A public agency equips training workshops with robot cells that load lathes and milling machines. It buys by open tender, and each workshop then runs its cell for years. The cell's collaborative arm needs a double gripper: two pneumatic parallel grippers on one wrist tool. One takes the finished part out of the machine while the other already holds the next blank, so the arm enters the machine once per part.

The work changes every few weeks. Trainees must adapt the tool to a new shape with ordinary hand keys, without making new fingers, and must be able to return to an earlier setting. They also need to open either gripper, and free the arm for hand guiding, from the tool itself. Each workshop does its own repairs, so wearing parts must come out singly. Parts arrive dry or with a film of coolant, among fine chips, indoors. Only one air line and one cable may run to the tool. This may be a premium product: a standing cell costs the workshop more than the tool does.

| Need | Target or limit |
|---|---|
| Payload | 1 kg in each gripper |
| Grip force of each gripper, close to its jaws, at 6 bar | 120 N |
| Work width without resetting | 70 to 120 mm |
| Time to open or close | 0.4 s at most |
| Size with grippers open, without cable and air line | 320 x 210 x 185 mm |
| Mass, empty | 3.2 kg at most |
| Arm's face | ISO 9409-1-50-4-M6 |
| Air | one 6 mm tube, 6 bar, at times 6.9 bar |
| Electrical supply | 24 V, M8 eight-pole, 2.5 W at most |
| Air or current fails | held work must not fall |
| Volume | 150 a year |

**Design reasoning**

**What the numbers ask for**

A 1 kg part weighs 9.8 N. Plastic on dry metal has a friction of about 0.2, so the two pads together must press with at least 49 N, and with much more once the arm moves. Work from 70 to 120 mm needs 50 mm of travel plus room to approach. I take 75 mm, 37.5 per jaw, which gives 60 mm between the pads when shut and 135 when open. The worst case for the structure is one finger meeting the work first: it then takes the force of both jaws.

**Two grippers in a V**

Side by side, both pointing down, the blank would enter the machine level with the finished part. Back to back, each gripper reaches 136 mm from its seat to the fingertips. With a hub as wide as the arm's 63 mm face between them, that makes 335 mm, over the 320 limit.

I set each gripper at 45 degrees to the wrist axis. A half turn of the wrist puts one exactly where the other was, and the pad centres stand 249 mm apart, so two 120 mm parts clear each other. The tool measures 280 x 186 x 165 mm.

The hub is milled from 6061 aluminium, 31 mm thick. A separate 4 mm flange plate bolts to the arm first. The hub then hangs from it by four M5 screws outside the arm's face, where a key can reach them.

**Air without hoses**

Valves on the arm would need four hoses to the tool, and only one is allowed. Two 10 mm valves therefore sit on the hub's front. Holes drilled square to each 45 degree seat run straight to the valve ports. The ports are 7.5 mm apart, so on the seat the holes are 7.5 x sin 45 = 5.3 mm apart along the slope. An adapter plate passes the air on to two galleries in each gripper body.

**136 N of thrust from a body 42.5 mm high**

One 12 mm piston gives 113 mm² x 0.6 MPa = 68 N, too little. A single bore for twice that would be 17 mm across, would make the body taller, and would send half its force through the gearing at all times. I use two 12 mm bores side by side, one per jaw, for 136 N together.

Each rod has a piston at both ends, so opening and closing forces are equal and no rod seal is needed. A lug on the jaw's rack stands in a turned groove of the rod.

A free pinion between the racks keeps the jaws centred. It has module 0.5 and 22 teeth. When one finger touches first at 6.9 bar, a tooth carries 78 N, or 78/(3.2 x 0.5 x 0.33) = 148 MPa at its root, which suits case-hardened steel.

**Long fingers on short jaws**

The pad centre lies 83.5 mm below the middle of the guide, and the jaw is 38.5 mm long. At a friction of 0.1 the guide takes 2 x 0.1 x 83.5/38.5 = 0.43 N for each newton at the pad. Of 60 N per jaw, about 60/1.43 = 42 N arrives. I count on 80 N for the two pads. Longer jaws would help, but when shut these two are only 3 mm apart, so they would cost stroke or body length.

The jaws are hardened, ground 42CrMo4 in a T-slot whose hard anodising isn't in the model yet. The rails run 7 mm past the body at each end, so an open jaw is still carried over its whole length.

**Fingers that trainees can reset**

Fingers cut for each part are stiffer, but every new part would need a set. A smooth friction joint sets freely but can't be repeated. I use three joints per finger, each with 24 face teeth, so settings come in 15 degree steps with tick marks. One M4 screw locks each joint; three turns back free it.

Bare polyamide pads would hold 80 x 0.2 = 16 N on dry metal, only 1.6 times the part's weight, and less with coolant. Each pad therefore has a 4 mm facing of nitrile rubber, grooved so that coolant can escape. Two knobs hold it in the pad, and it pulls off by hand.

At 0.55 N m the screw clamps with 0.55/(0.2 x 0.004) = 690 N. With 80 N on one pad, the root's teeth push apart with 80 x 66/6.1 x 0.35 = 303 N, where 0.35 is the flanks' slope less friction. At 6.9 bar it is about 350 N, half of the fresh clamping force. Polyamide creeps, so the force left after long clamping has to be measured. The 9 mm spacer keeps the polyamide below it at 14 MPa.

**Speed, and what happens in a failure**

Each adapter port narrows to 0.6 or 0.7 mm. Choked air leaves the smaller one at about 0.283 mm² x 0.7 x 200 m/s = 39.6 cm³/s. Over two pistons, 226 mm², that is 175 mm/s, or 0.21 s per stroke. The orifices meter air in as well as out, which softens the first stroke of a vented gripper. With no air to push out, that stroke may still reach an estimated 1 m/s, and the bumpers have to be tested for it. A soft-start valve for the cell's air line must therefore come in the box to slow this stroke; it isn't in the model yet. The jaws can still pinch a hand, so a way to keep hands clear while the air comes on has to be worked out. A needle in each exhaust slows the later strokes further.

The valves' springs return them to "grip". A single non-return valve in the inlet would make both grippers share the trapped air, and switching one could drop the other's work. Each valve's supply port therefore holds its own, a 5 mm cartridge that comes out once the valve is off. Work stays held without current, and without supply for as long as the seals hold and its own gripper isn't switched.

**Making 150 a year**

The gripper body is extruded 6063: guide, bores, galleries and sensor slots all run lengthwise, and 300 bodies use about 47 m of section. Mounting face and guide are then milled, and the bores reamed. Hub, adapters, caps and flange plate are milled; rods and pistons are turned.

Cover and fingers are laser-sintered PA12. At 300 to 600 of each finger piece, moulds with side cores for teeth and nut pockets would not pay, and sintering forms both without supports. Gaskets are cut from nitrile sheet. The pads' facings, 600 a year, are pressed from nitrile in a simple mould.

Valves, pressure switch, seals, bumpers, buttons, fittings, cordset and screws are bought. The two valves take 1 W each.

**One cable, four buttons**

The cable leaves the cover's middle through a slit grommet and returns to the arm's port in a loop of 27 mm radius. One board below the buttons has a keyed socket for every lead, so a button, a valve or the cable comes out alone. The outer buttons open the grippers; the inner two free the arm.

**Assembly and repair**

1. Each rod goes into its bore with one piston on; the second piston enters from the other end, so no seal crosses the lug's slot. Two hexagon keys tighten them. Gaskets and caps follow.
2. With both rods at their stops, the racks' lugs drop into the grooves and time the racks. Axle, pinion and its cover go in between.
3. The jaws slide in and are dowelled and screwed to the racks. The adapter goes on.
4. The hub takes plugs, inlet, silencers, non-return cartridges, valves and the finished cover, then both grippers, then the fingers and their facings.
5. The flange plate bolts to the arm and the tool hangs from it.

Worn seals come out at the body's ends once the caps are off. The rack dowels are tapped M2 for pulling.

**Check against the brief**

- Payload 1 kg: met at rest on dry metal, where even bare plastic holds 80 x 0.2 = 16 N against 9.8 N. Missed on oily work or in quick moves by friction alone; there the part must sit in the pads' vees. Shaped fingers or a limit of 0.5 kg would go against the brief, so the buyer would have to be asked. For a twofold margin the pads need a friction of 2 x 9.8/80 = 0.25, hence their grooved rubber facings; these have to be tested with coolant, and the arm's acceleration set by the result.
- Grip force 120 N: missed by estimate. The lugs push 15 mm above and 9 mm beside the guide's middle; at a friction of 0.1 that takes 2 x 0.1 x (15 + 9)/38.5 = 12.5% of 136 N and leaves 119 N, less the seals' friction. Larger bores have to be worked out and tested. Only about 80 N reaches the pads.
- Work 70 to 120 mm: met, 60 to 135 mm.
- Time 0.4 s: 0.21 to 0.28 s estimated; to be tested.
- Size: met, 280 x 186 x 165 mm against 320 x 210 x 185 mm.
- Mass 3.2 kg: met by estimate, 2.8 kg; to be weighed.
- Arm's face, air tube and plug: met by four holes for M6 screws on a 50 mm circle, one 6 mm fitting and one M8 eight-pole plug. Strength and tightness at 6.9 bar: to be tested.
- Power 2.5 W: the valves take 2 W; the board's share is to be measured.
- Held work: met without current. Without air it lasts only as long as the seals hold and that gripper isn't switched; to be tested. A pressure switch for the cell's air line, also missing from the model, must come in the box, and on its signal the arm sets work down while the grip lasts.
- Resetting with hand keys: met, in 15 degree steps. One step at the root moves the pad 17 mm, so fine fitting is left to the jaws' travel.
- Opening and hand guiding from the tool: the four buttons are there for it; to be tested with the arm.
- Wearing parts out singly: met for valves, buttons, cable, pad facings and finger pieces. Missed for jaws, racks and piston rods: the finger comes off first, then jaw, rack and rod in turn. The buyer has to be asked whether that order will do.
- Years of use among chips and coolant: not shown; wear of guides and seals and the cover's tightness have to be tested.
- Cost at 150 a year: not costed.

Two weak spots remain. If current fails while the jaws are open, they shut, and can pinch a hand; the springs do this so that held work doesn't drop then. Double-solenoid valves must replace the sprung ones, since they stay put without current; their room on the hub and a restart without movement have to be worked out. The guides are open to chips and need cleaning and grease; wipers for the jaws must be designed.

The double-solenoid valves aren't in the model that follows. They, the larger bores, the T-slot's hard anodising, the jaws' wipers, the two devices for the air line, the way to keep hands clear, the facings' test with coolant and the buyer's answer on repairs hold up its release.

design.py (build123d, millimetres) builds the pieces and their assembly, and ends with product, the parts list, where each made piece names the folder of its shop programs. Its other words: bodies: what moves as one, the first standing still; joins: how the copies of a body hold; joints: a tree, each at 0 in the pose drawn; stops: copies that meet at the end of a range; couples: gears, screws, belts and cables; cables: drawn only; order: each copy with the way it comes from, and how far; show: about six seconds of the product at work; stands: false if it is held, hung or bolted down; mounted: what a wall, door or bench holds; part_of: the larger machine; yearly: how many are made in a year; spec: the ratings, loads, sizes and flows of such a product; drives: what moves each axis; tools: tool points with their payload. Part 1 of 2:

FILE: design.py
"""Dual pneumatic parallel gripper for the wrist of a collaborative arm."""
import math
from functools import cache

from build123d import *


# ---- Fits and threads
PRESS, SLIP = -0.02, 0.02  # reamed holes for dowels
LEAD = 0.3  # lead-in chamfers
REAM_STOCK, REAM_ROOM = 0.2, 0.7
PITCH = {2: 0.4, 3: 0.5, 4: 0.7, 5: 0.8, 6: 1.0}
CLEAR = {2: 2.4, 3: 3.4, 4: 4.5, 5: 5.5, 6: 6.6}
HEAD = {2: 3.8, 3: 5.5, 4: 7.0, 5: 8.5}  # ISO 4762
SUNK_HEAD = 6.72  # ISO 10642 M3
COUNTERBORE = {3: (6.5, 3.6), 4: (7.5, 4.5)}
TAP_ROOM = 2  # pitches of drilled hole under a thread
GASKET_T, GASKET_GAP = 0.6, 0.5  # nitrile sheet, free and squeezed

# ---- Flange plate, ISO 9409-1-50-4-M6; the central unit's origin is the middle of its top face
FLANGE_D, FLANGE_T, FLANGE_L, FLANGE_BLEND = 63, 4, 108, 12
PILOT_D, PILOT_H, PILOT_LEAD = 31.48, 6, 0.5
BOLT_R, WRIST_DOWEL = 25, 6
ARM_BOLTS = [(BOLT_R * math.cos(math.radians(a)), BOLT_R * math.sin(math.radians(a))) for a in (45, 135, 225, 315)]
EAR_X, EAR_Y = 48.2, 9.6
EAR_SCREWS = [(i * EAR_X, j * EAR_Y) for i in (-1, 1) for j in (-1, 1)]
EAR_DOWELS = [(-EAR_X, 0), (EAR_X, 0)]
EAR_THREAD, EAR_DOWEL_DEPTH = 9.4, 7

# ---- Hub
HUB_T = 31
TILT = 45
SLOPE = math.sin(math.radians(TILT))
FACE_X, FACE_Z = 34, -52.3  # middle of a gripper's seat
APEX_Z, HUB_TIP_R = FACE_Z - FACE_X, 15
SIDE_R, SIDE_X, SIDE_Z = 42.5, 16, -24  # the curved flanks and their centres
RELIEF_D, RELIEF_DEPTH = 13, 6.5  # room for the heads of the arm's screws
HUB_POCKET, HUB_POCKET_R, HUB_POCKET_DEPTH = (84, 25), 6.5, 17
HUB_WELL_D, HUB_WELL_Z, HUB_WELL_DEPTH = 20, -48, 27  # saves weight
SEAT_SCREWS = [(i * 27.7, j * 7) for i in (-1, 1) for j in (-1, 1)]
SEAT_DOWELS = [(-17, 0), (20, 0)]  # uneven, so that the adapter seats only with its ports in line
SEAT_THREAD, SEAT_DOWEL_DEPTH = 9.2, 6

# ---- Air passages and valves
VALVE_Z, VALVE_PITCH = -36, 7.5
PORT_STEP = VALVE_PITCH * SLOPE
PORTS = [(0, -6), (-PORT_STEP, 6)]  # on a seat: to the round gallery, to the flat gallery
FEED = (PORT_STEP, 0)
PORT_D, VALVE_PORT_D, FEED_D, FEED_DEPTH = 3.3, 3, 5, 38.8
EXPANDER_D, EXPANDER_SEAT = 6, 6.5
VALVE_X = FACE_X + FACE_Z - VALVE_Z + VALVE_PITCH / 2
VALVE_PORTS = [k * VALVE_PITCH for k in (-1.5, -0.5, 0.5, 1.5)]  # supply, two outlets, exhaust
VALVE_SCREWS = [(-VALVE_PITCH, 3), (VALVE_PITCH, -3)]
VALVE_BODY, VALVE_COIL, VALVE_THREAD = (33, 10, 12), (10, 10, 14), 4.4
CHECK, CHECK_SEAT = (5, 2.5, 10), 10.2  # a non-return cartridge in each supply port, kept in by the valve
INLET_Z, INLET_DEPTH, INLET_THREAD = -28.8, 19, 8
G18_D, G18_CORE, G18_PITCH = 9.73, 8.8, 0.907  # ISO 228 G1/8
INLET_RING, INLET_GROOVE = (9.5, 1.5), (13.3, 9.3)
EXHAUST_THREAD = 6
THROTTLE_D = 1.5  # the needle's seat in each silencer

# ---- Cover
COVER_FLANGE_T, COVER_W, COVER_TOP, COVER_CORNER_R, COVER_TIP_R, COVER_INSET, COVER_EDGE_R = 8.5, 114, -11, 6, 17, 0.6, 1
BOX_W, BOX_TOP, BOX_BOTTOM, BOX_FRONT = 87, -11.5, -49.5, 66
BOX_TOP_R, BOX_BEVEL, BOX_BEVEL_R, BOX_EDGE_R, BOX_BLEND, WALL = 9, 8.5, 7, 3, 5, 3
RIBS, RIB_PITCH, RIB_FIRST, RIB_GROOVE = 8, 4.7, 26.5, (66, 2.4, 0.8)
COVER_SCREWS = [(-52, -17.3), (52, -17.3), (0, -62)]
COVER_THREAD = 8.4
BUTTON_Z, BUTTON_PITCH, BUTTON_D, BEZEL_D, BUTTON_CAP_D, BUTTON_TRAVEL = -23, 16.4, 12, 14, 10.4, 1
BUTTONS = [(k * BUTTON_PITCH, BUTTON_Z) for k in (-2, -1, 1, 2)]
BUTTON_L, BUTTON_FLAT, BUTTON_PLAY = 10, 5.5, 0.15  # the flat keeps a button from turning with its nut
GROMMET_HOLE = 11  # passes the M8 plug; the grommet is slit, and is wrapped round the cable afterwards
SIDE_GROMMET_HOLE, SIDE_GROMMET_Y, SIDE_GROMMET_Z = 8, -51, -31
CABLE_D, LOOP_R, LOOP_Y, PLUG_Y = 4.6, 27, -76, -72
GROMMET_SQUEEZE = 0.4
GROMMET_SLEEVE_D, GROMMET_SLEEVE_L = 6.6, 5.5  # the cable tie squeezes it onto the cable

# ---- Board; it lies below the buttons and the cable, and its own y runs down the cover
BOARD, BOARD_BEVEL, BOARD_R, BOARD_T, BOARD_Y, BOARD_Z = (76, 18), 4.5, 1.5, 1.6, -55, -36.4
BOARD_SCREWS, BOARD_SCREW_HOLE = [(-22.5, 3), (22.5, 3)], 2.7
BOSS_D, INSERT_D, INSERT_L = 8, 3.5, 4
SOCKET_PITCH, SOCKET_PIN_HOLE, SOCKET_H, SOCKET_OFFSET, PLUG_H = 2, 0.75, 6, -0.55, 8  # JST PH
SOCKET_Y = -5.2
TOOL_SOCKET, VALVE_SOCKETS = (0, SOCKET_Y), [(k * 1.5 * BUTTON_PITCH, SOCKET_Y) for k in (-1, 1)]
BUTTON_SOCKETS = [(x, SOCKET_Y) for x, _ in BUTTONS]

# ---- Adapter plate
ADAPTER_T = 8.5
LOBE_X, LOBE_TOP, LOBE_ROOT, LOBE_R, LOBE_BLEND = 33, 15.5, 21, 6, 10
ADAPTER_POCKET, ADAPTER_POCKET_Y, ADAPTER_POCKET_R, ADAPTER_POCKET_DEPTH = (39, 40), 48, 6.5, 6.5
PORT_RING = (4, 1.5)
RING_SEAT_D, RING_SEAT_DEPTH = 7, 1.15
ORIFICES, ORIFICE_WALL = (0.6, 0.7), 2
ADAPTER_PORT_DEPTH = ADAPTER_T - RING_SEAT_DEPTH - ORIFICE_WALL
ADAPTER_DOWEL_DEPTH = 5

# ---- Gripper; its origin is the middle of the mounting face, the jaws lie toward -z
BODY_W, BODY_L, BODY_H, RAIL_L, RAIL_CHAMFER = 45, 141, 42.5, 155, 2.5
RAIL_Z, RIB_W, RIB_Z = -29.5, 9.5, -33.8
SLOT_W, GROOVE_W, GROOVE_TOP, GROOVE_H = 28, 36, -34, 4
LIP_CHAMFER = 0.5  # clears the corner that the grinding wheel leaves on a jaw
BORE_D, BORE_X, BORE_Z, BORE_LEAD = 12, 9, -17, 0.5
CORE_D, BORE_DEPTH = 11, 51.3  # as extruded; reamed as far as the pistons run
BORE_STEPS = [(BORE_D, BORE_DEPTH), (11.8, BORE_DEPTH + REAM_ROOM), (11.6, 56)]  # reamed, bored true, and drilled for the magnet
NOTCH_W, SWITCH_SLOT_DEPTH = 5.5, 5
SWITCH_MOUTH, SWITCH_SLOT_W, SWITCH_LIP = 5.2, 6.5, 1  # T-slot for drop-in cylinder switches, 5.1 by 6.4
LABEL_L, LABEL_H, LABEL_DEPTH, LABEL_R = 94, 3.5, 1, 2.6  # the rebate's round ends
GALLERY_D, ROUND_GALLERY_Z, FLAT_GALLERY_Z, BODY_PORT_D = 3, -3.5, -8.3, 2.5
VOID_D, VOIDS = 5, [(-17.7, -24.8), (17.7, -24.8)]  # even out the extrusion's walls
BASE_SCREWS = [(i * 16.5, j * 23) for i in (-1, 1) for j in (-1, 1)]
BASE_DOWELS = [(-16.5, 13), (16.5, -10)]  # uneven, so that the gripper seats only with its ports in line
BASE_THREAD, BASE_DOWEL_DEPTH = 9.2, 6
LUG_SLOT = (46, 6)
STROKE = 37.5
CAP_T, CAP_H = 8, 29
CAP_SCREWS, CAP_THREAD = [(-15.5, -4.7), (15.5, -4.7), (0, -21.5)], 8.2
SPIGOT_D, SPIGOT_H = 11.9, 2.5
CHANNEL_W, CHANNEL_DEPTH = 2, 1.5
CHANNELS = [[(0, ROUND_GALLERY_Z), (BORE_X - 1, ROUND_GALLERY_Z), (BORE_X + 1, ROUND_GALLERY_Z - 2), (BORE_X + 1, BORE_Z + 3.5)],
            [(-PORT_STEP, FLAT_GALLERY_Z), (1 - BORE_X, BORE_Z + 3.5)]]

# ---- Pistons and rods
PISTON_D, PISTON_L, PISTON_EDGE, STUD_L, STUD_RELIEF = 11.9, 10, 0.5, 7, (3, 1.6)
SEAL_GROOVE_D, SEAL_GROOVE_W, SEAL_GROOVE_Z = 8, 2.8, 5.6
SEAL_H, SEAL_LIP, SEAL_SPREAD = 2.4, 0.5, 0.15  # U-cup 12 x 8; its lips stand out by the spread when free
BUMPER_D, BUMPER_BORE, BUMPER_H, BUMPER_SEAT_D, BUMPER_SEAT = 8, 4, 3, 7.7, 2
KEY_AF, KEY_DEPTH, KEY_PILOT = 3, 3.5, (3.1, 4.8)  # a hexagon key reaches each piston through its bumper
ROD_D, ROD_THREAD = 8, 8.4
ROD_L = BODY_L + 2 * (GASKET_GAP - SPIGOT_H - PISTON_L - BUMPER_H + BUMPER_SEAT) - STROKE
MAGNET = (11, 6, 3)
MAGNET_SEAT_D, MAGNET_SEAT_L = 5.9, 3.1
COLLAR_D, COLLAR_L, NECK_D, LUG_PLAY = 10, 12, 5, 0.1  # the rack's lug stands in this groove, however the rod is turned

MODULE, TEETH, PRESSURE_ANGLE, BACKLASH = 0.5, 22, 20, 0.05
PITCH_R, TOOTH_PITCH = MODULE * TEETH / 2, MODULE * math.pi
PINION_T, PINION_PLAY, PINION_LEAD, AXLE_D, AXLE_L, AXLE_DEPTH, PINION_BORE = 3.2, 0.1, 0.4, 3, 10, 5.8, 3.04
BRIDGE, BRIDGE_GAP, BRIDGE_SEAT_L = (9.4, 31.8), 13, 32
BRIDGE_SCREWS, BRIDGE_THREAD = [(0, -11.2), (0, 11.2)], 5
RACK_BACK, RACK_T, RACK_END = 13.8, 4.3, 5.5
RACK_GAPS = range(-26, 4)
LUG, LUG_R, LUG_H, LUG_LEAD = 5, 0.8, 14.3, 0.4
LUG_PLACE = (BORE_X, -STROKE / 2)

# ---- Jaws
JAW_L, JAW_Z, JAW_PLAY, JAW_LEAD, TONGUE_W = 38.5, -43.5, 0.03, 0.8, 35.6
JAW_Y = (JAW_L - RAIL_L) / 2  # open
JAW_H = GROOVE_TOP - JAW_PLAY - JAW_Z
JAW_RELIEF_X, JAW_RELIEF_DEPTH = (-14, -4.5), 0.3  # clears the other rack
FINGER_SCREWS = [(0, -10), (0, 10)]
RACK_X = 9.4
RACK_SCREWS = [(RACK_X, -7), (RACK_X, 7)]
RACK_DOWELS, RACK_DOWEL_L, RACK_DOWEL_DEPTH = [(RACK_X, -15), (RACK_X, 15)], 12, 2.8  # set the mesh; driven into the jaw, and tapped for pulling
RACK_DOWEL_HOLE = 4  # H6 in the jaw: a light drive for the m6 pin, so that its own thread draws it
JAW_DOWELS, JAW_DOWEL_DEPTH = [(0, 0), *RACK_DOWELS], 5  # the first is the finger's
JAW_DOWEL_HOLES = [4 + PRESS, RACK_DOWEL_HOLE, RACK_DOWEL_HOLE]

# ---- Fingers
FINGER_W, FINGER_T, FINGER_EDGE, FINGER_Y = 30.5, 15.5, 1.1, -85
TONGUE_HALF, SHOULDER, PIVOT_HOLE, HEAD_HOLE = 7.6, 8.25, 4.4, 9.4
DISH_R = 11  # hollows a fork's floor for the corners of a tongue that is set a quarter turn round
NUT_W, NUT_POCKET, NUT_FLOOR, NUT_T = 8, 8.4, 10.4, 3
NUT_BARB, NUT_BARB_W, NUT_BARB_RAMP = 0.55, 3, 1.7  # keeps the nut in while its screw is out
# The screw's head and spacer pass through one cheek and press the tongue into the other cheek's face teeth.
# Backed off three turns, it lets the tongue slide clear of them and turn. The crests are sharp, so that they can't stand on each other.
INDEX_STEP, INDEX_DEPTH, INDEX_CREST, INDEX_GAP, INDEX_LIFT = 15, 1.4, 0.05, 0.1, 1.5
INDEX_R, CHEEK_INDEX_R, FAN_R = (4.5, 7.9), (4.7, 7.5), (4.5, 11.5)
SPACER = (9, 4.3, 4)
TICK_W, ZERO_TICK_L = 0.6, 2.2
FORK_W, FORK_X = 2 * TONGUE_HALF + INDEX_GAP + INDEX_LIFT, (INDEX_GAP - INDEX_LIFT) / 2
PIVOT_Y, PIVOT_Z = FINGER_Y - JAW_Y, -10
FOOT_NOSE, FOOT_H, FOOT_SLOPE, FOOT_SEAT = 19, 14.5, 15, 8.5
WASHER_D, WASHER_T, WASHER_PLAY = 9, 0.8, 0.4  # captive on each finger screw; it spreads the load on the polyamide
LONG_LINK, SHORT_LINK = 44, 22
WAIST = [(-8.25, 0.2), (-13, 1.6), (-19, 3.0), (-25, 2.6), (-33, 1.2), (-43, 0)]  # height, depth of the scoop at each corner
SHORT_WAIST = [(-8.25, 2.2), (-13, 1.5), (-19, 0)]
WAIST_ANGLE = 32
PAD_W, PAD_H, PAD_FACE, PAD_VEE, PAD_CROSS_VEE, PAD_NECK, PAD_TAPER = 31, 15.4, 17.5, (8, 2.3), (3, 2.8), 11, 4.5
FACING_T, FACING_GROOVE, FACING_PITCH = 4, (1, 1.2), 3.2  # rubber; the grooves let coolant escape
PAD_SEAT = PAD_FACE - FACING_T
KNOBS, KNOB_HOLE, KNOB_NECK_L, KNOB_HEAD_D, KNOB_SEAT_D = [(-11, 0), (11, 0)], 3.5, 2.5, 4.6, 5  # hold the facing in its pad
PANEL_DEPTH = 0.5

UP, DOWN = (Align.CENTER, Align.CENTER, Align.MIN), (Align.CENTER, Align.CENTER, Align.MAX)
FLIP, HALF_TURN = Rot(0, 180, 0), Rot(0, 0, 180)
SEATS = [turn * Pos(-FACE_X, 0, FACE_Z) * Rot(0, TILT, 0) for turn in (Rot(0, 0, 0), HALF_TURN)]
HUB_FRONT = Plane.XZ.offset(HUB_T / 2).location
HUB_BACK = HALF_TURN * HUB_FRONT
VALVES = [HUB_FRONT * Pos(0, VALVE_Z) * turn * Pos(VALVE_X, 0) for turn in (HALF_TURN, Rot(0, 0, 0))]
PANEL = Plane.XZ.offset(BOX_FRONT).location
BOARD_PLACE = Pos(0, BOARD_Y, BOARD_Z) * Rot(-90, 0, 0)
SIDE_PANELS = [Pos(i * BOX_W / 2, SIDE_GROMMET_Y, SIDE_GROMMET_Z) * Rot(0, i * 90, 0) for i in (-1, 1)]


# ---- Holes: each goes down from z = 0
def turned(*points):
    """A solid of revolution about z through (radius, z) points."""
    with BuildPart() as part:
        with BuildSketch(Plane.XZ):
            with BuildLine():
                Polyline(*points, close=True)
            make_face()
        revolve(axis=Axis.Z)
    return part.part


def stepped(*steps, lead=0):
    """A hole of (diameter, depth) steps, widest first."""
    r = steps[0][0] / 2
    points, top = [(0, 0), (r + lead, 0)], lead
    for d, depth in steps:
        points += [(d / 2, -top)] if top else []
        points += [(d / 2, -depth)]
        top = depth
    return turned(*points, (0, -top))


def tapped(d, depth):
    return stepped((d, depth), (d - PITCH[d], depth + TAP_ROOM * PITCH[d]))


def passage(d, depth):
    """A drilled air passage with the drill's point."""
    return turned((0, 0), (d / 2, 0), (d / 2, -depth), (0, -depth - d / 2 * math.tan(math.radians(20))))


def reamed(d, depth):
    return stepped((d, depth), (round(d) - REAM_STOCK, depth + REAM_ROOM), lead=LEAD)


def counterbored(d, through):
    return stepped(COUNTERBORE[d], (CLEAR[d], through))


def countersunk(through):
    return stepped((CLEAR[3], through), lead=(SUNK_HEAD - CLEAR[3]) / 2)


def sink(hole, places, face=Location(), turn=Location()):
    """Takes the hole out of the open part at each place on a face."""
    with Locations(*[face * Pos(*place) * turn for place in places]):
        add(hole, mode=Mode.SUBTRACT)


# ---- Central unit
def flange_outline():
    with BuildSketch() as outline:
        Circle(FLANGE_D / 2)
        Rectangle(FLANGE_L, HUB_T)
        fillet([v for v in outline.vertices() if abs(v.X) < FLANGE_D / 2], FLANGE_BLEND)
    return outline.sketch


def make_flange_plate():
    with BuildPart() as plate:
        extrude(flange_outline(), -FLANGE_T)
        Cylinder(PILOT_D / 2, PILOT_H, align=UP)
        chamfer(plate.edges().sort_by(Axis.Z)[-1], PILOT_LEAD)
        sink(stepped((CLEAR[6], FLANGE_T)), ARM_BOLTS)
        sink(stepped((WRIST_DOWEL + SLIP, FLANGE_T), lead=LEAD), [(0, -BOLT_R)])
        sink(stepped((CLEAR[5], FLANGE_T)), EAR_SCREWS)
        sink(stepped((3 + SLIP, FLANGE_T), lead=LEAD), EAR_DOWELS, Pos(0, 0, -FLANGE_T), FLIP)
    return plate.part


def vee(apex, top, tip_r):
    with BuildSketch() as outline:
        Polygon((0, apex), (top - apex, top), (apex - top, top), align=None)
        fillet(outline.vertices().sort_by(Axis.Y)[0], tip_r)
    return outline.sketch


def hub_outline():
    with BuildSketch() as outline:
        with Locations((0, SIDE_Z)):
            SlotCenterToCenter(2 * SIDE_X, 2 * SIDE_R)
            Rectangle(2 * (SIDE_X + SIDE_R - 2), -APEX_Z, align=(Align.CENTER, Align.MAX))
        add(vee(APEX_Z, -FLANGE_T, HUB_TIP_R), mode=Mode.INTERSECT)
    return outline.sketch


def passage_depth(x):
    """From a seat to just past the valves' ports."""
    return (VALVE_Z - FACE_Z) / SLOPE + x + PORT_D / 2


def valve_port_depths(seat):
    """From the hub's front to the feed and the two passages of a seat."""
    return [HUB_T / 2 + (seat * Pos(*place)).position.Y + 1 for place in (FEED, *PORTS)]


def make_hub():
    with BuildPart() as hub:
        extrude(Plane.XZ * hub_outline(), HUB_T / 2, both=True)
        top = Pos(0, 0, -FLANGE_T)
        with BuildSketch(top):
            RectangleRounded(*HUB_POCKET, HUB_POCKET_R)
        extrude(amount=-HUB_POCKET_DEPTH, mode=Mode.SUBTRACT)
        sink(stepped((RELIEF_D, RELIEF_DEPTH)), ARM_BOLTS, top)
        sink(tapped(5, EAR_THREAD), EAR_SCREWS, top)
        sink(reamed(3 + PRESS, EAR_DOWEL_DEPTH), EAR_DOWELS, top)
        sink(stepped((HUB_WELL_D, HUB_WELL_DEPTH)), [(0, HUB_WELL_Z)], HUB_FRONT)
        sink(tapped(3, COVER_THREAD), COVER_SCREWS, HUB_FRONT)
        sink(stepped((G18_D, INLET_THREAD), (G18_CORE, INLET_DEPTH)), [(0, INLET_Z)], HUB_BACK)
        for seat, valve in zip(SEATS, VALVES):
            sink(tapped(4, SEAT_THREAD), SEAT_SCREWS, seat, FLIP)
            sink(reamed(4 + PRESS, SEAT_DOWEL_DEPTH), SEAT_DOWELS, seat, FLIP)
            sink(stepped((EXPANDER_D, EXPANDER_SEAT), (FEED_D, FEED_DEPTH)), [FEED], seat, FLIP)
            for port in PORTS:
                sink(passage(PORT_D, passage_depth(port[0])), [port], seat, FLIP)
            for x, depth in zip(VALVE_PORTS, valve_port_depths(seat)):
                sink(passage(VALVE_PORT_D, depth), [(x, 0)], valve)
            sink(stepped((CHECK[0] + PRESS, CHECK_SEAT)), [(VALVE_PORTS[0], 0)], valve)
            sink(stepped((VALVE_PORT_D, HUB_T - EXHAUST_THREAD)), [(VALVE_PORTS[3], 0)], valve)
            sink(tapped(5, EXHAUST_THREAD), [(VALVE_PORTS[3], 0, -HUB_T)], valve, FLIP)
            sink(tapped(2, VALVE_THREAD), VALVE_SCREWS, valve)
    return hub.part


def box_outline(inset=0):
    with BuildSketch() as outline:
        with Locations((0, (BOX_TOP + BOX_BOTTOM) / 2)):
            Rectangle(BOX_W - 2 * inset, BOX_TOP - BOX_BOTTOM - 2 * inset)
        chamfer(outline.vertices().group_by(Axis.Y)[0], BOX_BEVEL - 2 * inset * (1 - SLOPE))
        fillet([v for v in outline.vertices() if v.Y < BUTTON_Z], BOX_BEVEL_R - inset)
        fillet(outline.vertices().group_by(Axis.Y)[-1], BOX_TOP_R - inset)
    return outline.sketch


def button_outline(play=0):
    with BuildSketch() as outline:
        Circle(BUTTON_D / 2 + play)
        with Locations((0, -BUTTON_FLAT - play)):
            Rectangle(BUTTON_D, 2, align=(Align.CENTER, Align.MAX), mode=Mode.SUBTRACT)
    return outline.sketch


def cover_outline():
    with BuildSketch() as outline:
        add(vee(APEX_Z + COVER_INSET, COVER_TOP, COVER_TIP_R))
        Rectangle(COVER_W, -2 * APEX_Z, mode=Mode.INTERSECT)
        fillet([v for v in outline.vertices() if abs(v.X) > BOX_W / 2], COVER_CORNER_R)
    return outline.sketch


def make_cover():
    depth = BOX_FRONT - HUB_T / 2
    flange_face = HUB_FRONT * Pos(0, 0, COVER_FLANGE_T)
    with BuildPart() as cover:
        # The box on its blended foot, trimmed to the flange's outline
        extrude(HUB_FRONT * box_outline(-BOX_BLEND - 0.1), COVER_FLANGE_T)
        extrude(HUB_FRONT * box_outline(), depth)
        fillet(cover.faces().filter_by(Axis.Y).sort_by(Axis.Y)[1].inner_wires()[0].edges(), BOX_BLEND)
        fillet(cover.faces().sort_by(Axis.Y)[0].edges(), BOX_EDGE_R)
        extrude(HUB_FRONT * Pos(0, 0, GASKET_GAP) * cover_outline(), depth, mode=Mode.INTERSECT)
        with BuildPart() as flange:
            extrude(HUB_FRONT * Pos(0, 0, GASKET_GAP) * cover_outline(), COVER_FLANGE_T - GASKET_GAP)
            fillet(flange.faces().sort_by(Axis.Y)[0].edges(), COVER_EDGE_R)
        extrude(HUB_FRONT * box_outline(WALL), depth - WALL, mode=Mode.SUBTRACT)
        # Ribs
        with BuildSketch(Plane.XY.offset(BOX_TOP)):
            with Locations(*[(0, -RIB_FIRST - k * RIB_PITCH) for k in range(RIBS)]):
                SlotOverall(*RIB_GROOVE[:2])
        extrude(amount=RIB_GROOVE[2], both=True, mode=Mode.SUBTRACT)
        # Bosses for the board
        with Locations(*[BOARD_PLACE * Pos(*place) for place in BOARD_SCREWS]):
            Cylinder(BOSS_D / 2, BOX_FRONT + BOARD_Y - 1, align=DOWN)
        sink(stepped((INSERT_D, INSERT_L + 2)), BOARD_SCREWS, BOARD_PLACE)
        sink(countersunk(COVER_FLANGE_T), COVER_SCREWS, flange_face)
        with BuildSketch(PANEL):
            with Locations(*BUTTONS):
                add(button_outline(BUTTON_PLAY))
        extrude(amount=-WALL, mode=Mode.SUBTRACT)
        sink(stepped((GROMMET_HOLE, WALL)), [(0, BUTTON_Z)], PANEL)
        for side in SIDE_PANELS:
            sink(stepped((SIDE_GROMMET_HOLE, WALL + 1)), [(0, 0)], side)
    return cover.part


def cover_gasket_outline():
    with BuildSketch() as outline:
        add(cover_outline())
        add(box_outline(WALL), mode=Mode.SUBTRACT)
        with Locations(*COVER_SCREWS):
            Circle(CLEAR[3] / 2, mode=Mode.SUBTRACT)
    return outline.sketch


def make_cover_gasket():
    with BuildPart() as gasket:
        extrude(cover_gasket_outline(), GASKET_T)
    return gasket.part


def socket_pins(place, poles):
    return [(place[0] + (k - (poles - 1) / 2) * SOCKET_PITCH, place[1]) for k in range(poles)]


def board_outline():
    with BuildSketch() as outline:
        Rectangle(*BOARD)
        chamfer(outline.vertices().group_by(Axis.Y)[-1], BOARD_BEVEL)
        fillet(outline.vertices(), BOARD_R)
    return outline.sketch


def make_board():
    with BuildPart() as board:
        with BuildSketch():
            add(board_outline())
            with Locations(*BOARD_SCREWS):
                Circle(BOARD_SCREW_HOLE / 2, mode=Mode.SUBTRACT)
            with Locations(*socket_pins(TOOL_SOCKET, 8), *[pin for place in VALVE_SOCKETS + BUTTON_SOCKETS for pin in socket_pins(place, 2)]):
                Circle(SOCKET_PIN_HOLE / 2, mode=Mode.SUBTRACT)
        extrude(amount=BOARD_T)
    return board.part


def valve_gasket_outline():
    with BuildSketch() as outline:
        RectangleRounded(*VALVE_BODY[:2], 1)
        with Locations(*[(x, 0) for x in VALVE_PORTS]):
            Circle(VALVE_PORT_D / 2, mode=Mode.SUBTRACT)
        with Locations(*VALVE_SCREWS):
            Circle(1.1, mode=Mode.SUBTRACT)
    return outline.sketch


def make_valve_gasket():
    with BuildPart() as gasket:
        extrude(valve_gasket_outline(), GASKET_T)
    return gasket.part


# ---- Grippers
def adapter_outline():
    with BuildSketch() as outline:
        half = [(BODY_W / 2, -BODY_L / 2), (BODY_W / 2, -LOBE_ROOT), (LOBE_X, -LOBE_TOP), (LOBE_X, LOBE_TOP), (BODY_W / 2, LOBE_ROOT), (BODY_W / 2, BODY_L / 2)]
        Polygon(*half, *[(-x, -y) for x, y in half], align=None)
        fillet([v for v in outline.vertices() if math.isclose(abs(v.Y), LOBE_ROOT)], LOBE_BLEND)
        fillet([v for v in outline.vertices() if math.isclose(abs(v.X), LOBE_X)], LOBE_R)
    return outline.sketch


def make_adapter_plate():
    under = Pos(0, 0, -ADAPTER_T)
    with BuildPart() as plate:
        extrude(adapter_outline(), -ADAPTER_T)
        with BuildSketch(under):
            with Locations((0, -ADAPTER_POCKET_Y), (0, ADAPTER_POCKET_Y)):
                RectangleRounded(*ADAPTER_POCKET, ADAPTER_POCKET_R)
        extrude(amount=ADAPTER_POCKET_DEPTH, mode=Mode.SUBTRACT)
        ring_seat = (RING_SEAT_D, RING_SEAT_DEPTH)
        dowel = reamed(4 + SLIP, ADAPTER_DOWEL_DEPTH)
        for port, d in zip(PORTS, ORIFICES):
            sink(stepped(ring_seat, (d, ADAPTER_T)), [port])
        sink(counterbored(4, ADAPTER_T), BASE_SCREWS)
        sink(dowel, SEAT_DOWELS)
        for hole in (stepped(ring_seat), passage(PORT_D, ADAPTER_PORT_DEPTH)):
            sink(hole, PORTS, under, FLIP)
        sink(counterbored(4, ADAPTER_T), SEAT_SCREWS, under, FLIP)
        sink(dowel, BASE_DOWELS, under, FLIP)
    return plate.part


def side_notches(wide):
    with BuildSketch() as notches:
        with Locations((-BODY_W / 2, BORE_Z), (BODY_W / 2, BORE_Z)):
            SlotOverall(2 * SWITCH_SLOT_DEPTH, wide)
    return notches.sketch


def switch_slots():
    with BuildSketch() as slots:
        add(side_notches(SWITCH_SLOT_W))
        Rectangle(BODY_W - 2 * SWITCH_LIP, 2 * BODY_H, mode=Mode.INTERSECT)
        with Locations((-BODY_W / 2, BORE_Z), (BODY_W / 2, BORE_Z)):
            Rectangle(3 * SWITCH_LIP, SWITCH_MOUTH)
    return slots.sketch


def galleries():
    with BuildSketch() as voids:
        with Locations((0, ROUND_GALLERY_Z)):
            Circle(GALLERY_D / 2)
        with Locations((0, FLAT_GALLERY_Z)):
            SlotCenterToCenter(2 * PORT_STEP, GALLERY_D)
    return voids.sketch


def body_section(stock=0):
    """The extrusion's section, with stock on the guide's faces."""
    x, groove = SLOT_W / 2 - stock, (GROOVE_TOP - stock, GROOVE_TOP - GROOVE_H + stock)
    lip = LIP_CHAMFER + 2 * stock
    half = [(BODY_W / 2, 0), (BODY_W / 2, RAIL_CHAMFER - BODY_H), (BODY_W / 2 - RAIL_CHAMFER, -BODY_H), (x, -BODY_H), (x, groove[1] - lip), (x + lip, groove[1]),
            (GROOVE_W / 2 - stock, groove[1]), (GROOVE_W / 2 - stock, groove[0]), (x, groove[0]), (x, RAIL_Z - stock),
            (RIB_W / 2 + stock, RAIL_Z - stock), (RIB_W / 2 + stock, RIB_Z - stock)]
    with BuildSketch() as section:
        Polygon(*half[::-1], *[(-x, z) for x, z in half], align=None)
        add(switch_slots(), mode=Mode.SUBTRACT)
        add(galleries(), mode=Mode.SUBTRACT)
        with Locations(*VOIDS):
            Circle(VOID_D / 2, mode=Mode.SUBTRACT)
        with Locations((-BORE_X, BORE_Z), (BORE_X, BORE_Z)):
            Circle(CORE_D / 2, mode=Mode.SUBTRACT)
    return section.sketch


BODY_END = Plane.XZ.offset(BODY_L / 2).location


def make_gripper_body():
    floor = Pos(0, 0, RAIL_Z)
    with BuildPart() as body:
        extrude(Plane.XZ * body_section(), RAIL_L / 2, both=True)
        for turn in (Rot(0, 0, 0), HALF_TURN):
            # The rails run on under the caps
            with Locations(turn * BODY_END):
                Box(BODY_W, -RAIL_Z, RAIL_L, align=(Align.CENTER, Align.MAX, Align.MIN), mode=Mode.SUBTRACT)
            sink(stepped(*BORE_STEPS, lead=BORE_LEAD), [(-BORE_X, BORE_Z), (BORE_X, BORE_Z)], turn * BODY_END)
            sink(tapped(3, CAP_THREAD), CAP_SCREWS, turn * BODY_END)
            with BuildSketch(turn):
                with Locations((BODY_W / 2 - LABEL_DEPTH, 0)):
                    RectangleRounded(4 * LABEL_R, LABEL_L, LABEL_R, align=(Align.MIN, Align.CENTER))
            extrude(amount=-LABEL_H, mode=Mode.SUBTRACT)
        with BuildSketch(floor):
            with Locations((-BORE_X, 0), (BORE_X, 0)):
                SlotOverall(*LUG_SLOT, rotation=90)
        extrude(amount=BORE_Z - RAIL_Z, mode=Mode.SUBTRACT)
        with Locations(floor):
            Box(RIB_W + 1, BRIDGE_SEAT_L, RAIL_Z - RIB_Z, align=DOWN, mode=Mode.SUBTRACT)
        sink(reamed(AXLE_D + PRESS, AXLE_DEPTH), [(0, 0)], floor, FLIP)
        sink(tapped(3, BRIDGE_THREAD), BRIDGE_SCREWS, floor, FLIP)
        sink(tapped(4, BASE_THREAD), BASE_SCREWS)
        sink(reamed(4 + PRESS, BASE_DOWEL_DEPTH), BASE_DOWELS)
        for port, z in zip(PORTS, (ROUND_GALLERY_Z, FLAT_GALLERY_Z)):
            sink(stepped((BODY_PORT_D, -z)), [port])
    return body.part


def cap_outline():
    with BuildSketch() as outline:
        Rectangle(BODY_W, CAP_H, align=(Align.CENTER, Align.MAX))
        add(side_notches(NOTCH_W), mode=Mode.SUBTRACT)
    return outline.sketch


def make_end_cap():
    """z = 0 is the face on the gasket. Its channels lead each gallery to one bore; the far cap, turned round, crosses them over."""
    with BuildPart() as cap:
        extrude(cap_outline(), CAP_T)
        with Locations((-BORE_X, BORE_Z), (BORE_X, BORE_Z)):
            Cylinder(SPIGOT_D / 2, SPIGOT_H, align=DOWN)
        chamfer(cap.edges().group_by(Axis.Z)[0], LEAD)
        with BuildSketch(Plane.XY.offset(CHANNEL_DEPTH)):
            for a, b in [(Vector(a), Vector(b)) for way in CHANNELS for a, b in zip(way, way[1:])]:
                SlotCenterPoint((a + b) / 2, b, CHANNEL_W)
        extrude(amount=-CHANNEL_DEPTH - SPIGOT_H, mode=Mode.SUBTRACT)
        sink(counterbored(3, CAP_T), CAP_SCREWS, Pos(0, 0, CAP_T))
    return cap.part


def cap_gasket_outline():
    with BuildSketch() as outline:
        add(cap_outline())
        add(galleries(), mode=Mode.SUBTRACT)
        with Locations((-BORE_X, BORE_Z), (BORE_X, BORE_Z)):
            Circle(BORE_D / 2, mode=Mode.SUBTRACT)
        with Locations(*CAP_SCREWS):
            Circle(CLEAR[3] / 2, mode=Mode.SUBTRACT)
    return outline.sketch


def make_cap_gasket():
    with BuildPart() as gasket:
        extrude(cap_gasket_outline(), GASKET_T)
    return gasket.part


def make_piston():
    with BuildPart() as piston:
        Cylinder(PISTON_D / 2, PISTON_L, align=UP)
        chamfer(piston.edges().filter_by(GeomType.CIRCLE), PISTON_EDGE)
        add(turned((0, 0), (STUD_RELIEF[0] / 2, 0), (STUD_RELIEF[0] / 2, -STUD_RELIEF[1]), (2, -STUD_RELIEF[1]), (2, 0.5 - STUD_L), (1.5, -STUD_L), (0, -STUD_L)))
        with BuildSketch(Plane.XZ):
            with Locations((SEAL_GROOVE_D / 2, SEAL_GROOVE_Z)):
                Rectangle(PISTON_D, SEAL_GROOVE_W, align=(Align.MIN, Align.CENTER))
        revolve(axis=Axis.Z, mode=Mode.SUBTRACT)
        sink(stepped((BUMPER_SEAT_D, BUMPER_SEAT), lead=LEAD), [(0, 0, PISTON_L)])
        for hole in (passage(*KEY_PILOT), hex_socket(KEY_AF, KEY_DEPTH)):
            sink(hole, [(0, 0, PISTON_L - BUMPER_SEAT)])
    return piston.part


def make_piston_rod():
    with BuildPart() as rod:
        end, r, seat = ROD_L / 2, ROD_D / 2, MAGNET_SEAT_D / 2
        add(turned((0, -end), (r - LEAD, -end), (r, LEAD - end), (r, end - MAGNET_SEAT_L), (seat, end - MAGNET_SEAT_L), (seat, end - LEAD), (seat - LEAD, end), (0, end)))
        for turn in (Rot(0, 0, 0), FLIP):
            sink(tapped(4, ROD_THREAD), [(0, 0, end)], turn)
        Cylinder(COLLAR_D / 2, COLLAR_L)
        chamfer([e for e in rod.edges().filter_by(GeomType.CIRCLE) if math.isclose(e.radius, COLLAR_D / 2)], LEAD)
        sink(make_sleeve(COLLAR_D + 1, NECK_D, LUG + LUG_PLAY), [(0, 0, -(LUG + LUG_PLAY) / 2)])
    return rod.part


def make_rack():
    """As it lies in the open gripper, z = 0 on the jaw; its lug reaches up into the piston rod's groove."""
    tip, root = PITCH_R - MODULE, PITCH_R + 1.25 * MODULE
    half_gap = lambda x: TOOTH_PITCH / 4 + BACKLASH / 2 + (PITCH_R - x) * math.tan(math.radians(PRESSURE_ANGLE))
    with BuildPart() as rack:
        with BuildSketch():
            Polygon((tip, -RAIL_L / 2), (RACK_BACK, -RAIL_L / 2), (RACK_BACK, RACK_END), (tip, RACK_END), align=None)
            with Locations(*[(0, k * TOOTH_PITCH) for k in RACK_GAPS]):
                Polygon((tip, -half_gap(tip)), (root, -half_gap(root)), (root, half_gap(root)), (tip, half_gap(tip)), align=None, mode=Mode.SUBTRACT)
        extrude(amount=RACK_T)
        with BuildSketch():
            with Locations(LUG_PLACE):
                RectangleRounded(LUG, LUG, LUG_R)
        extrude(amount=LUG_H)
        chamfer(rack.faces().sort_by(Axis.Z)[-1].edges(), LUG_LEAD)
        sink(stepped((3, RACK_T)), RACK_SCREWS, Pos(0, JAW_Y), FLIP)
        sink(stepped((4 + SLIP, RACK_DOWEL_DEPTH), (4 - REAM_STOCK, RACK_T), lead=LEAD), RACK_DOWELS, Pos(0, JAW_Y), FLIP)
    return rack.part


def make_pinion():
    pressure = math.radians(PRESSURE_ANGLE)
    base, root, tip = PITCH_R * math.cos(pressure), PITCH_R - 1.25 * MODULE, PITCH_R + MODULE
    involute = lambda a: math.tan(a) - a
    half = lambda r: (TOOTH_PITCH / 2 - BACKLASH) / 2 / PITCH_R + involute(pressure) - involute(math.acos(min(base / r, 1)))
    flank = lambda r, side: (r * math.cos(half(r)), side * r * math.sin(half(r)))
    with BuildPart() as pinion:
        with BuildSketch() as tooth:
            with BuildLine():
                for side in (-1, 1):
                    Line(flank(root - 0.2, side), flank(base, side))
                    ThreePointArc(flank(base, side), flank(PITCH_R, side), flank(tip, side))
                ThreePointArc(flank(tip, -1), (tip, 0), flank(tip, 1))
                Line(flank(root - 0.2, -1), flank(root - 0.2, 1))
            make_face()
        with BuildSketch():
            Circle(root)
            with PolarLocations(0, TEETH):
                add(tooth.sketch)
        extrude(amount=PINION_T)
        # The teeth's lead-in between the racks
        sink(turned((tip - PINION_LEAD, 0), (tip + 1, 0), (tip + 1, -PINION_LEAD - 1)), [(0, 0, PINION_T)])
        sink(stepped((PINION_BORE, PINION_T), lead=LEAD), [(0, 0, PINION_T)])
    return pinion.part


def make_pinion_cover():
    high = RAIL_Z - RIB_Z
    with BuildPart() as cover:
        Box(*BRIDGE, high, align=UP)
        Box(BRIDGE[0], BRIDGE_GAP, PINION_T + 2 * PINION_PLAY, align=UP, mode=Mode.SUBTRACT)
        sink(countersunk(high), BRIDGE_SCREWS, Pos(0, 0, high))
        sink(stepped((AXLE_D + SLIP, high)), [(0, 0, high)])
    return cover.part


TONGUE_Z = GROOVE_TOP - GROOVE_H + JAW_PLAY - JAW_Z


def make_jaw():
    """z = 0 is the finger's seat."""
    with BuildPart() as jaw:
        with Locations((0, 0, TONGUE_Z)):
            Box(TONGUE_W, JAW_L, JAW_H - TONGUE_Z, align=UP)
        chamfer(jaw.edges().filter_by(Axis.Z), JAW_LEAD)
        Box(SLOT_W - 2 * JAW_PLAY, JAW_L, TONGUE_Z, align=UP)
        with Locations((sum(JAW_RELIEF_X) / 2, 0, JAW_H)):
            Box(JAW_RELIEF_X[1] - JAW_RELIEF_X[0], JAW_L, JAW_RELIEF_DEPTH, align=DOWN, mode=Mode.SUBTRACT)
        sink(stepped((4, JAW_H)), FINGER_SCREWS, turn=FLIP)
        sink(counterbored(3, JAW_H), RACK_SCREWS, turn=FLIP)
        for place, d in zip(JAW_DOWELS, JAW_DOWEL_HOLES):
            sink(stepped((d, JAW_H), lead=LEAD), [place], turn=FLIP)
    return jaw.part


# ---- Fingers: each pivot lies along x
@cache
def rosette(inner, outer):
    """A ring of radial vees under z = 0."""
    with BuildPart() as tooth:
        for r in (inner, outer):
            half, top = r * math.tan(math.radians(INDEX_STEP / 2)), 2 * INDEX_GAP
            with BuildSketch(Plane.YZ.offset(r)):
                Polygon((0, -INDEX_DEPTH), (half, -INDEX_CREST), (half, top), (-half, top), (-half, -INDEX_CREST), align=None)
        loft(ruled=True)
    with BuildPart() as ring:
        with PolarLocations(0, 360 // INDEX_STEP):
            add(tooth.part)
    return ring.part


CHEEKS = [Rot(0, 90, 0), Rot(0, -90, 0) * HALF_TURN]  # z outward, x down the finger
FACES = [Rot(90, 0, 0) * Rot(0, 0, -90), Rot(-90, 0, 0) * Rot(0, 0, 90)]


@cache
def nut_barb():
    with BuildPart() as barb:
        with BuildSketch(Plane.XZ):
            Polygon((-NUT_BARB, 0), (0.2, 0), (0.2, NUT_BARB_RAMP), (0, NUT_BARB_RAMP), align=None)
        extrude(amount=NUT_BARB_W / 2, both=True)
    return barb.part


def cut_index():
    """Bores the tongue at the origin, and cuts the face teeth in its sides."""
    Cylinder(PIVOT_HOLE / 2, FINGER_W, rotation=(0, 90, 0), mode=Mode.SUBTRACT)
    for cheek in CHEEKS:
        sink(rosette(*INDEX_R), [(0, 0, TONGUE_HALF)], cheek)


@cache
def dish():
    """What the corners of a quarter-turned tongue sweep above z = 0, seated or lifted."""
    with BuildPart() as part:
        with BuildSketch(Plane.XY.offset(-SHOULDER)):
            with Locations((-INDEX_LIFT / 2, 0)):
                SlotCenterToCenter(INDEX_LIFT, 2 * DISH_R)
            split(bisect_by=Plane.XZ)
        revolve(axis=Axis((0, 0, -SHOULDER), (1, 0, 0)))
        split(bisect_by=Plane.XY.offset(-0.2))
    return part.part


def cut_zero_ticks(place):
    """The marks that a fork's ticks are read against."""
    with Locations(*[place * Pos(side * FINGER_W / 2, 0, -SHOULDER) for side in (-1, 1)]):
        Box(2 * PANEL_DEPTH, TICK_W, 2 * ZERO_TICK_L, mode=Mode.SUBTRACT)


def cut_fork(pivot):
    """Bores a fork: face teeth and the nut's pocket in the +x cheek, room for the screw's head in the other, ticks on both."""
    with Locations(pivot):
        Cylinder(PIVOT_HOLE / 2, FINGER_W, rotation=(0, 90, 0), mode=Mode.SUBTRACT)
    with Locations(pivot * CHEEKS[1]):
        Cylinder(HEAD_HOLE / 2, FINGER_W, align=UP, mode=Mode.SUBTRACT)
    with Locations(pivot * CHEEKS[0] * Pos(0, 0, NUT_FLOOR)):
        Box(NUT_POCKET, NUT_POCKET, FINGER_W, align=UP, mode=Mode.SUBTRACT)
    with Locations(*[pivot * CHEEKS[0] * Rot(0, 0, a) * Pos(NUT_POCKET / 2, 0, NUT_FLOOR + NUT_T + 0.1) for a in (90, 270)]):
        add(nut_barb())
    with Locations(pivot * CHEEKS[0] * Pos(0, 0, TONGUE_HALF)):
        add(rosette(*CHEEK_INDEX_R))
    with Locations(*[pivot * cheek * Rot(0, 0, a) * Pos(FINGER_T / 2 - 0.3, 0, FINGER_W / 2 - 0.2) * Rot(0, 28, 0) for cheek in CHEEKS for a in range(-105, 106, INDEX_STEP)]):
        Box(4.4, TICK_W, 1.6, mode=Mode.SUBTRACT)


@cache
def tongue():
    with BuildPart() as part:
        with BuildSketch(Plane.YZ):
            Circle(TONGUE_HALF)
            Rectangle(2 * TONGUE_HALF, SHOULDER, align=(Align.CENTER, Align.MAX))
        extrude(amount=TONGUE_HALF, both=True)
        cut_index()
        # The second hole and rosette, for setting a link a quarter turn round
        Cylinder(PIVOT_HOLE / 2 - 0.1, FINGER_W, rotation=(90, 0, 0), mode=Mode.SUBTRACT)
        for face in FACES:
            sink(rosette(*FAN_R), [(0, 0, TONGUE_HALF)], face)
    return part.part


def link(pitch, panel, waist):
    """A tongue at the origin, a fork one pitch below it."""
    with BuildPart() as part:
        with BuildSketch(Plane.YZ):
            with Locations((0, -pitch)):
                Circle(FINGER_T / 2)
                Rectangle(FINGER_T, pitch - SHOULDER, align=(Align.CENTER, Align.MIN))
        extrude(amount=FINGER_W / 2, both=True)
        chamfer([e for face in part.faces().filter_by(Axis.X) for e in face.edges() if e.center().Z < -SHOULDER - 1], FINGER_EDGE)
        for i, j in [(i, j) for i in (-1, 1) for j in (-1, 1)]:
            out = Vector(i * math.cos(math.radians(WAIST_ANGLE)), j * math.sin(math.radians(WAIST_ANGLE)))
            with BuildSketch(Plane((i * FINGER_W / 2, j * (FINGER_T / 2 - FINGER_EDGE), 0), x_dir=out, z_dir=out.cross(Vector(0, 0, 1)))):
                with BuildLine():
                    scoop = Spline(*[(0.1 - depth, z) for z, depth in waist])
                    Polyline(scoop @ 1, (3, waist[-1][0]), (3, waist[0][0]), scoop @ 0)
                make_face()
            extrude(amount=FINGER_T, both=True, mode=Mode.SUBTRACT)
        with BuildSketch(Plane.XZ):
            with Locations((FORK_X, SHOULDER - pitch)):
                Rectangle(FORK_W, FINGER_T + 2, align=(Align.CENTER, Align.MAX))
                with GridLocations(FORK_W, 0, 2, 1):
                    Circle(0.6)
        extrude(amount=FINGER_T, both=True, mode=Mode.SUBTRACT)
        for side in (-1, 1):
            extrude(Plane.XZ.offset(side * FINGER_T / 2) * panel, PANEL_DEPTH, both=True, mode=Mode.SUBTRACT)
        sink(dish(), [(0, 0, SHOULDER - pitch)])
        cut_zero_ticks(Location())
        cut_fork(Pos(0, 0, -pitch))
        add(tongue())
    return part.part


def make_long_link():
    with BuildSketch() as shield:
        with Locations((0, SHOULDER + 1.2 - LONG_LINK)):
            Ellipse(7.2, 15.5)
            Rectangle(FORK_W, 16, align=(Align.CENTER, Align.MIN), mode=Mode.INTERSECT)
        fillet(shield.vertices().group_by(Axis.Y)[0], 1.5)
    return link(LONG_LINK, shield.sketch, WAIST)


def make_short_link():
    with BuildSketch() as panel:
        with Locations((0, -SHORT_LINK / 2)):
            RectangleRounded(14, 3.6, 1.5)
    return link(SHORT_LINK, panel.sketch, SHORT_WAIST)


@cache
def make_right_finger_base():
    """z = 0 lies on the jaw; the fork overhangs the jaw's outer end."""
    outer, low = PIVOT_Y - FINGER_T / 2, PIVOT_Z - FINGER_T / 2
    heel = PIVOT_Z - FINGER_T / 2 * math.tan(math.radians(45 + FOOT_SLOPE / 2))
    knee = outer + (-FOOT_H - heel) / math.tan(math.radians(FOOT_SLOPE))
    with BuildPart() as base:
        with BuildSketch(Plane.YZ) as side:
            Polygon((outer, heel), (knee, -FOOT_H), (FOOT_NOSE + 2, -FOOT_H), (FOOT_NOSE + 2, 0), (outer, 0), align=None)
            corner = lambda *point: side.vertices().sort_by_distance((*point, 0))[0]
            fillet(corner(outer, heel), FINGER_T / 2)
            fillet(corner(knee, -FOOT_H), FINGER_T)
            fillet(corner(outer, 0), 2)
        extrude(amount=FINGER_W / 2, both=True)
        chamfer([e for face in base.faces().filter_by(Axis.X) for e in face.edges() if e.center().Y < FOOT_NOSE], FINGER_EDGE)
        # The round nose
        r = FINGER_W / 2 + 0.3
        with BuildPart(mode=Mode.INTERSECT):
            with Locations((0, FOOT_NOSE - r, 0)):
                add(turned((0, 0.5), (r - 1.8, 0.5), (r, -1.3), (r, 1.3 - FOOT_H), (r - 1.8, -FOOT_H - 0.5), (0, -FOOT_H - 0.5)))
                Box(2 * FINGER_W, JAW_L + FINGER_T, 4 * FOOT_H, align=(Align.CENTER, Align.MAX, Align.CENTER))
        with BuildSketch(Plane.YZ.offset(FORK_X)):
            root = PIVOT_Y + SHOULDER
            Polygon((outer - 1, 1), (outer - 1, low - 1), (root + 3, low - 1), (root, PIVOT_Z), (root, 1), align=None)
        extrude(amount=FORK_W / 2, both=True, mode=Mode.SUBTRACT)
        with BuildSketch(Plane.YZ.offset(FINGER_W / 2), Plane.YZ.offset(-FINGER_W / 2)):
            with Locations((-7.5, -4.8)):
                RectangleRounded(23, 5, 2)
        extrude(amount=PANEL_DEPTH, both=True, mode=Mode.SUBTRACT)
        sink(stepped((WASHER_D + WASHER_PLAY, -low - FOOT_SEAT), (CLEAR[4], -low)), FINGER_SCREWS, Pos(0, 0, low), FLIP)
        sink(stepped((4.2, 6), lead=0.5), [(0, 0)])
        sink(dish(), [(0, PIVOT_Y + SHOULDER, PIVOT_Z)], turn=Rot(-90, 0, 0))
        cut_fork(Pos(0, PIVOT_Y, PIVOT_Z))
    return base.part


def make_left_finger_base():
    with BuildPart() as base:
        mirror(make_right_finger_base(), Plane.YZ)
    return base.part


def make_finger_pad():
    with BuildPart() as pad:
        with BuildSketch(Plane.XZ.offset(-SHOULDER)) as front:
            Rectangle(PAD_W, PAD_H)
            chamfer(front.vertices(), FINGER_EDGE)
        extrude(amount=SHOULDER - PAD_SEAT)
        # The back tapers to the neck
        with BuildSketch(Plane.YZ):
            for side in (-1, 1):
                Polygon(*[(SHOULDER, side * PAD_NECK / 2), (SHOULDER + PAD_TAPER, side * PAD_H / 2), (SHOULDER, side * PAD_H / 2)][::side], align=None)
        extrude(amount=PAD_W, both=True, mode=Mode.SUBTRACT)
        with BuildSketch(Plane.YZ):
            Circle(FINGER_T / 2)
            Rectangle(SHOULDER, PAD_NECK, align=(Align.MIN, Align.CENTER))
        extrude(amount=TONGUE_HALF, both=True)
        cut_index()
        cut_zero_ticks(Rot(90, 0, 0))
        sink(stepped((KNOB_SEAT_D, PAD_SEAT - SHOULDER - KNOB_NECK_L), (KNOB_HOLE, PAD_SEAT - SHOULDER)), KNOBS, Pos(0, SHOULDER) * Rot(90, 0, 0))
    return pad.part


def make_pad_facing():
    """As it lies on the pad; its two knobs are pushed into the pad's holes."""
    r, end = KNOB_HOLE / 2 + 0.1, -KNOB_NECK_L - 2.4
    knob = turned((0, 0.5), (r, 0.5), (r, -KNOB_NECK_L), (KNOB_HEAD_D / 2, -KNOB_NECK_L), (1.4, end), (0, end))
    with BuildPart() as facing:
        with Locations((0, PAD_SEAT, 0)):
            Box(PAD_W, FACING_T, PAD_H, align=(Align.CENTER, Align.MIN, Align.CENTER))
        chamfer(facing.edges().filter_by(Axis.Y), FINGER_EDGE)
        chamfer(facing.faces().sort_by(Axis.Y)[-1].edges(), FINGER_EDGE - 0.1)
        # Crossed vees centre round work
        for plane, (wide, deep) in ((Plane((0, PAD_FACE, 0), (0, 0, 1), (-1, 0, 0)), PAD_VEE), (Plane((0, PAD_FACE, 0)), PAD_CROSS_VEE)):
            with BuildSketch(plane):
                Polygon((0, -deep), (wide / 2, 0), (0, deep), (-wide / 2, 0), align=None)
            extrude(amount=PAD_W, both=True, mode=Mode.SUBTRACT)
        with Locations(*[(k * FACING_PITCH, PAD_FACE, 0) for k in range(-4, 5) if k]):
            Box(FACING_GROOVE[0], 2 * FACING_GROOVE[1], 2 * PAD_H, mode=Mode.SUBTRACT)
        with Locations(*[Pos(x, PAD_SEAT, z) * Rot(-90, 0, 0) for x, z in KNOBS]):
            add(knob)
    return facing.part


# ---- Bought parts
def hex_socket(across, depth):
    with BuildPart() as socket:
        with BuildSketch():
            RegularPolygon(across / 2, 6, major_radius=False)
        extrude(amount=-depth)
    return socket.part


@cache
def make_cap_screw(d, length):
    r, head, tip = d / 2, HEAD[d] / 2, 0.12 * d
    with BuildPart() as screw:
        add(turned((0, -length), (r - tip, -length), (r, tip - length), (r, 0), (head, 0), (head, 0.9 * d), (head - 0.08 * d, d), (0, d)))
        sink(hex_socket({2: 1.5, 3: 2.5, 4: 3, 5: 4}[d], 0.55 * d), [(0, 0, d)])
    return screw.part


def make_washer_screw(length):
    """z = 0 is the washer's underside."""
    with BuildPart() as screw:
        Cylinder(WASHER_D / 2, WASHER_T, align=UP)
        with Locations((0, 0, WASHER_T)):
            add(make_cap_screw(4, length))
    return screw.part


def make_button_head_screw(length):
    with BuildPart() as screw:
        with BuildSketch(Plane.XZ):
            with BuildLine():
                side = Polyline((1.55, 2.2), (0, 2.2), (0, -length), (1.55, -length), (2, 0.45 - length), (2, 0), (3.8, 0), (3.8, 0.35))
                RadiusArc(side @ 1, side @ 0, -4.5)
            make_face()
        revolve(axis=Axis.Z)
        sink(hex_socket(2.5, 1.3), [(0, 0, 2.2)])
    return screw.part


def make_sunk_screw(length):
    with BuildPart() as screw:
        add(turned((0, -length), (1.2, -length), (1.5, 0.3 - length), (1.5, 1.5 - SUNK_HEAD / 2), (SUNK_HEAD / 2, 0), (0, 0)))
        sink(hex_socket(2, 1.3), [(0, 0)])
    return screw.part


def make_board_screw():
    with BuildPart() as screw:
        add(turned((0, -6), (0.95, -6), (1.25, -5.7), (1.25, 0), (2.5, 0), (2.5, 0.9), (1.45, 2.1), (0, 2.1)))
        with Locations(Pos(0, 0, 2.1), Pos(0, 0, 2.1) * Rot(0, 0, 90)):
            Box(2.6, 0.6, 1.2, align=DOWN, mode=Mode.SUBTRACT)
    return screw.part


def make_gallery_plug():
    with BuildPart() as plug:
        r = EXPANDER_D / 2 - PRESS  # as expanded
        add(turned((0, 0), (r - LEAD, 0), (r, LEAD), (r, EXPANDER_D), (2, EXPANDER_D), (2, 3.4), (0, 3.4)))
        with Locations((0, 0, 3.4)):
            Sphere(2.2)
    return plug.part


def make_square_nut():
    with BuildPart() as nut:
        Box(NUT_W, NUT_W, NUT_T, align=UP)
        sink(stepped((4, NUT_T)), [(0, 0, NUT_T)])
    return nut.part


@cache
def make_dowel(d, length):
    with BuildPart() as pin:
        Cylinder(d / 2, length, align=UP)
        chamfer(pin.edges().filter_by(GeomType.CIRCLE), d / 10)
    return pin.part


def make_pull_dowel():
    with BuildPart() as pin:
        add(make_dowel(4, RACK_DOWEL_L))
        sink(stepped((2, 6)), [(0, 0)], turn=FLIP)
    return pin.part


def make_lip_seal():
    """The lips open toward +z."""
    inner, outer, heel = SEAL_GROOVE_D / 2, BORE_D / 2, SEAL_H / 2
    return turned((inner, 0), (outer - SEAL_SPREAD, 0), (outer - SEAL_SPREAD, heel), (outer + SEAL_SPREAD, SEAL_H), (outer + SEAL_SPREAD - SEAL_LIP, SEAL_H),
                  ((inner + outer) / 2, heel), (inner - SEAL_SPREAD + SEAL_LIP, SEAL_H), (inner - SEAL_SPREAD, SEAL_H), (inner, heel))


def make_o_ring(bore, cord):
    with BuildPart() as ring:
        Torus((bore + cord) / 2, cord / 2)
    return ring.part


def make_sleeve(outer, inner, high):
    with BuildPart() as sleeve:
        Cylinder(outer / 2, high, align=UP)
        Cylinder(inner / 2, high, align=UP, mode=Mode.SUBTRACT)
    return sleeve.part


def make_insert():
    return turned((1.25, 0), (INSERT_D / 2, 0), (INSERT_D / 2, -INSERT_L), (1.25, -INSERT_L))


def make_bumper():
    return turned((BUMPER_BORE / 2, 0), (BUMPER_D / 2, 0), (BUMPER_D / 2, BUMPER_H - 0.5), (BUMPER_D / 2 - 0.5, BUMPER_H), (BUMPER_BORE / 2, BUMPER_H))


def make_valve():
    with BuildPart() as valve:
        Box(*VALVE_BODY, align=UP)
        with Locations((0, 0, VALVE_BODY[2])):
            Box(*VALVE_COIL, align=UP)
        chamfer(valve.edges().group_by(Axis.Z)[-1], 0.8)
        sink(stepped((VALVE_PORT_D, 5)), [(x, 0) for x in VALVE_PORTS], turn=FLIP)
        sink(stepped((2.2, VALVE_BODY[2])), VALVE_SCREWS, turn=FLIP)
    return valve.part


def make_inlet():
    with BuildPart() as inlet:
        with BuildSketch():
            RegularPolygon(7, 6, major_radius=False)
        extrude(amount=6)
        add(turned((0, -6), (4.3, -6), (G18_D / 2, -5.4), (G18_D / 2, 0), (6, 0), (6, 21), (4.2, 21), (4.2, 22.5), (5.8, 22.5), (5.8, 24), (0, 24)))
        sink(stepped((6, 15), (4.5, 30)), [(0, 0, 24)])
        sink(make_sleeve(*INLET_GROOVE, RING_SEAT_DEPTH), [(0, 0)])
    return inlet.part


def make_silencer():
    """The air passes the needle's seat, and leaves through the porous sleeve; the slotted screw sets the needle."""
    with BuildPart() as silencer:
        with BuildSketch(Plane.XY, Plane.XY.offset(11)):
            RegularPolygon(4, 6, major_radius=False)
        extrude(amount=3)
        add(turned((0, -4), (2, -4), (2.5, -3.5), (2.5, 0), (3.8, 0), (3.8, 11), (2, 11), (2, 18), (0, 18)))
        sink(stepped((2.5, 5), (THROTTLE_D, 6)), [(0, 0, -4)], turn=FLIP)
        with Locations((0, 0, 2)):
            Cylinder(2.5, 8, align=UP, mode=Mode.SUBTRACT)
        with Locations((0, 0, 18)):
            Box(4, 0.8, 1.2, align=DOWN, mode=Mode.SUBTRACT)
    return silencer.part


def make_button():
    with BuildPart() as button:
        add(turned((0, 0), (BEZEL_D / 2, 0), (BEZEL_D / 2, 0.6), (BEZEL_D / 2 - 0.5, 1.1), (0, 1.1)))
        extrude(button_outline(), -8)
        Cylinder(BUTTON_FLAT - 0.5, BUTTON_L, align=DOWN)
        sink(stepped((BUTTON_CAP_D + 0.2, 3 + BUTTON_TRAVEL)), [(0, 0, 1.1)])
    return button.part
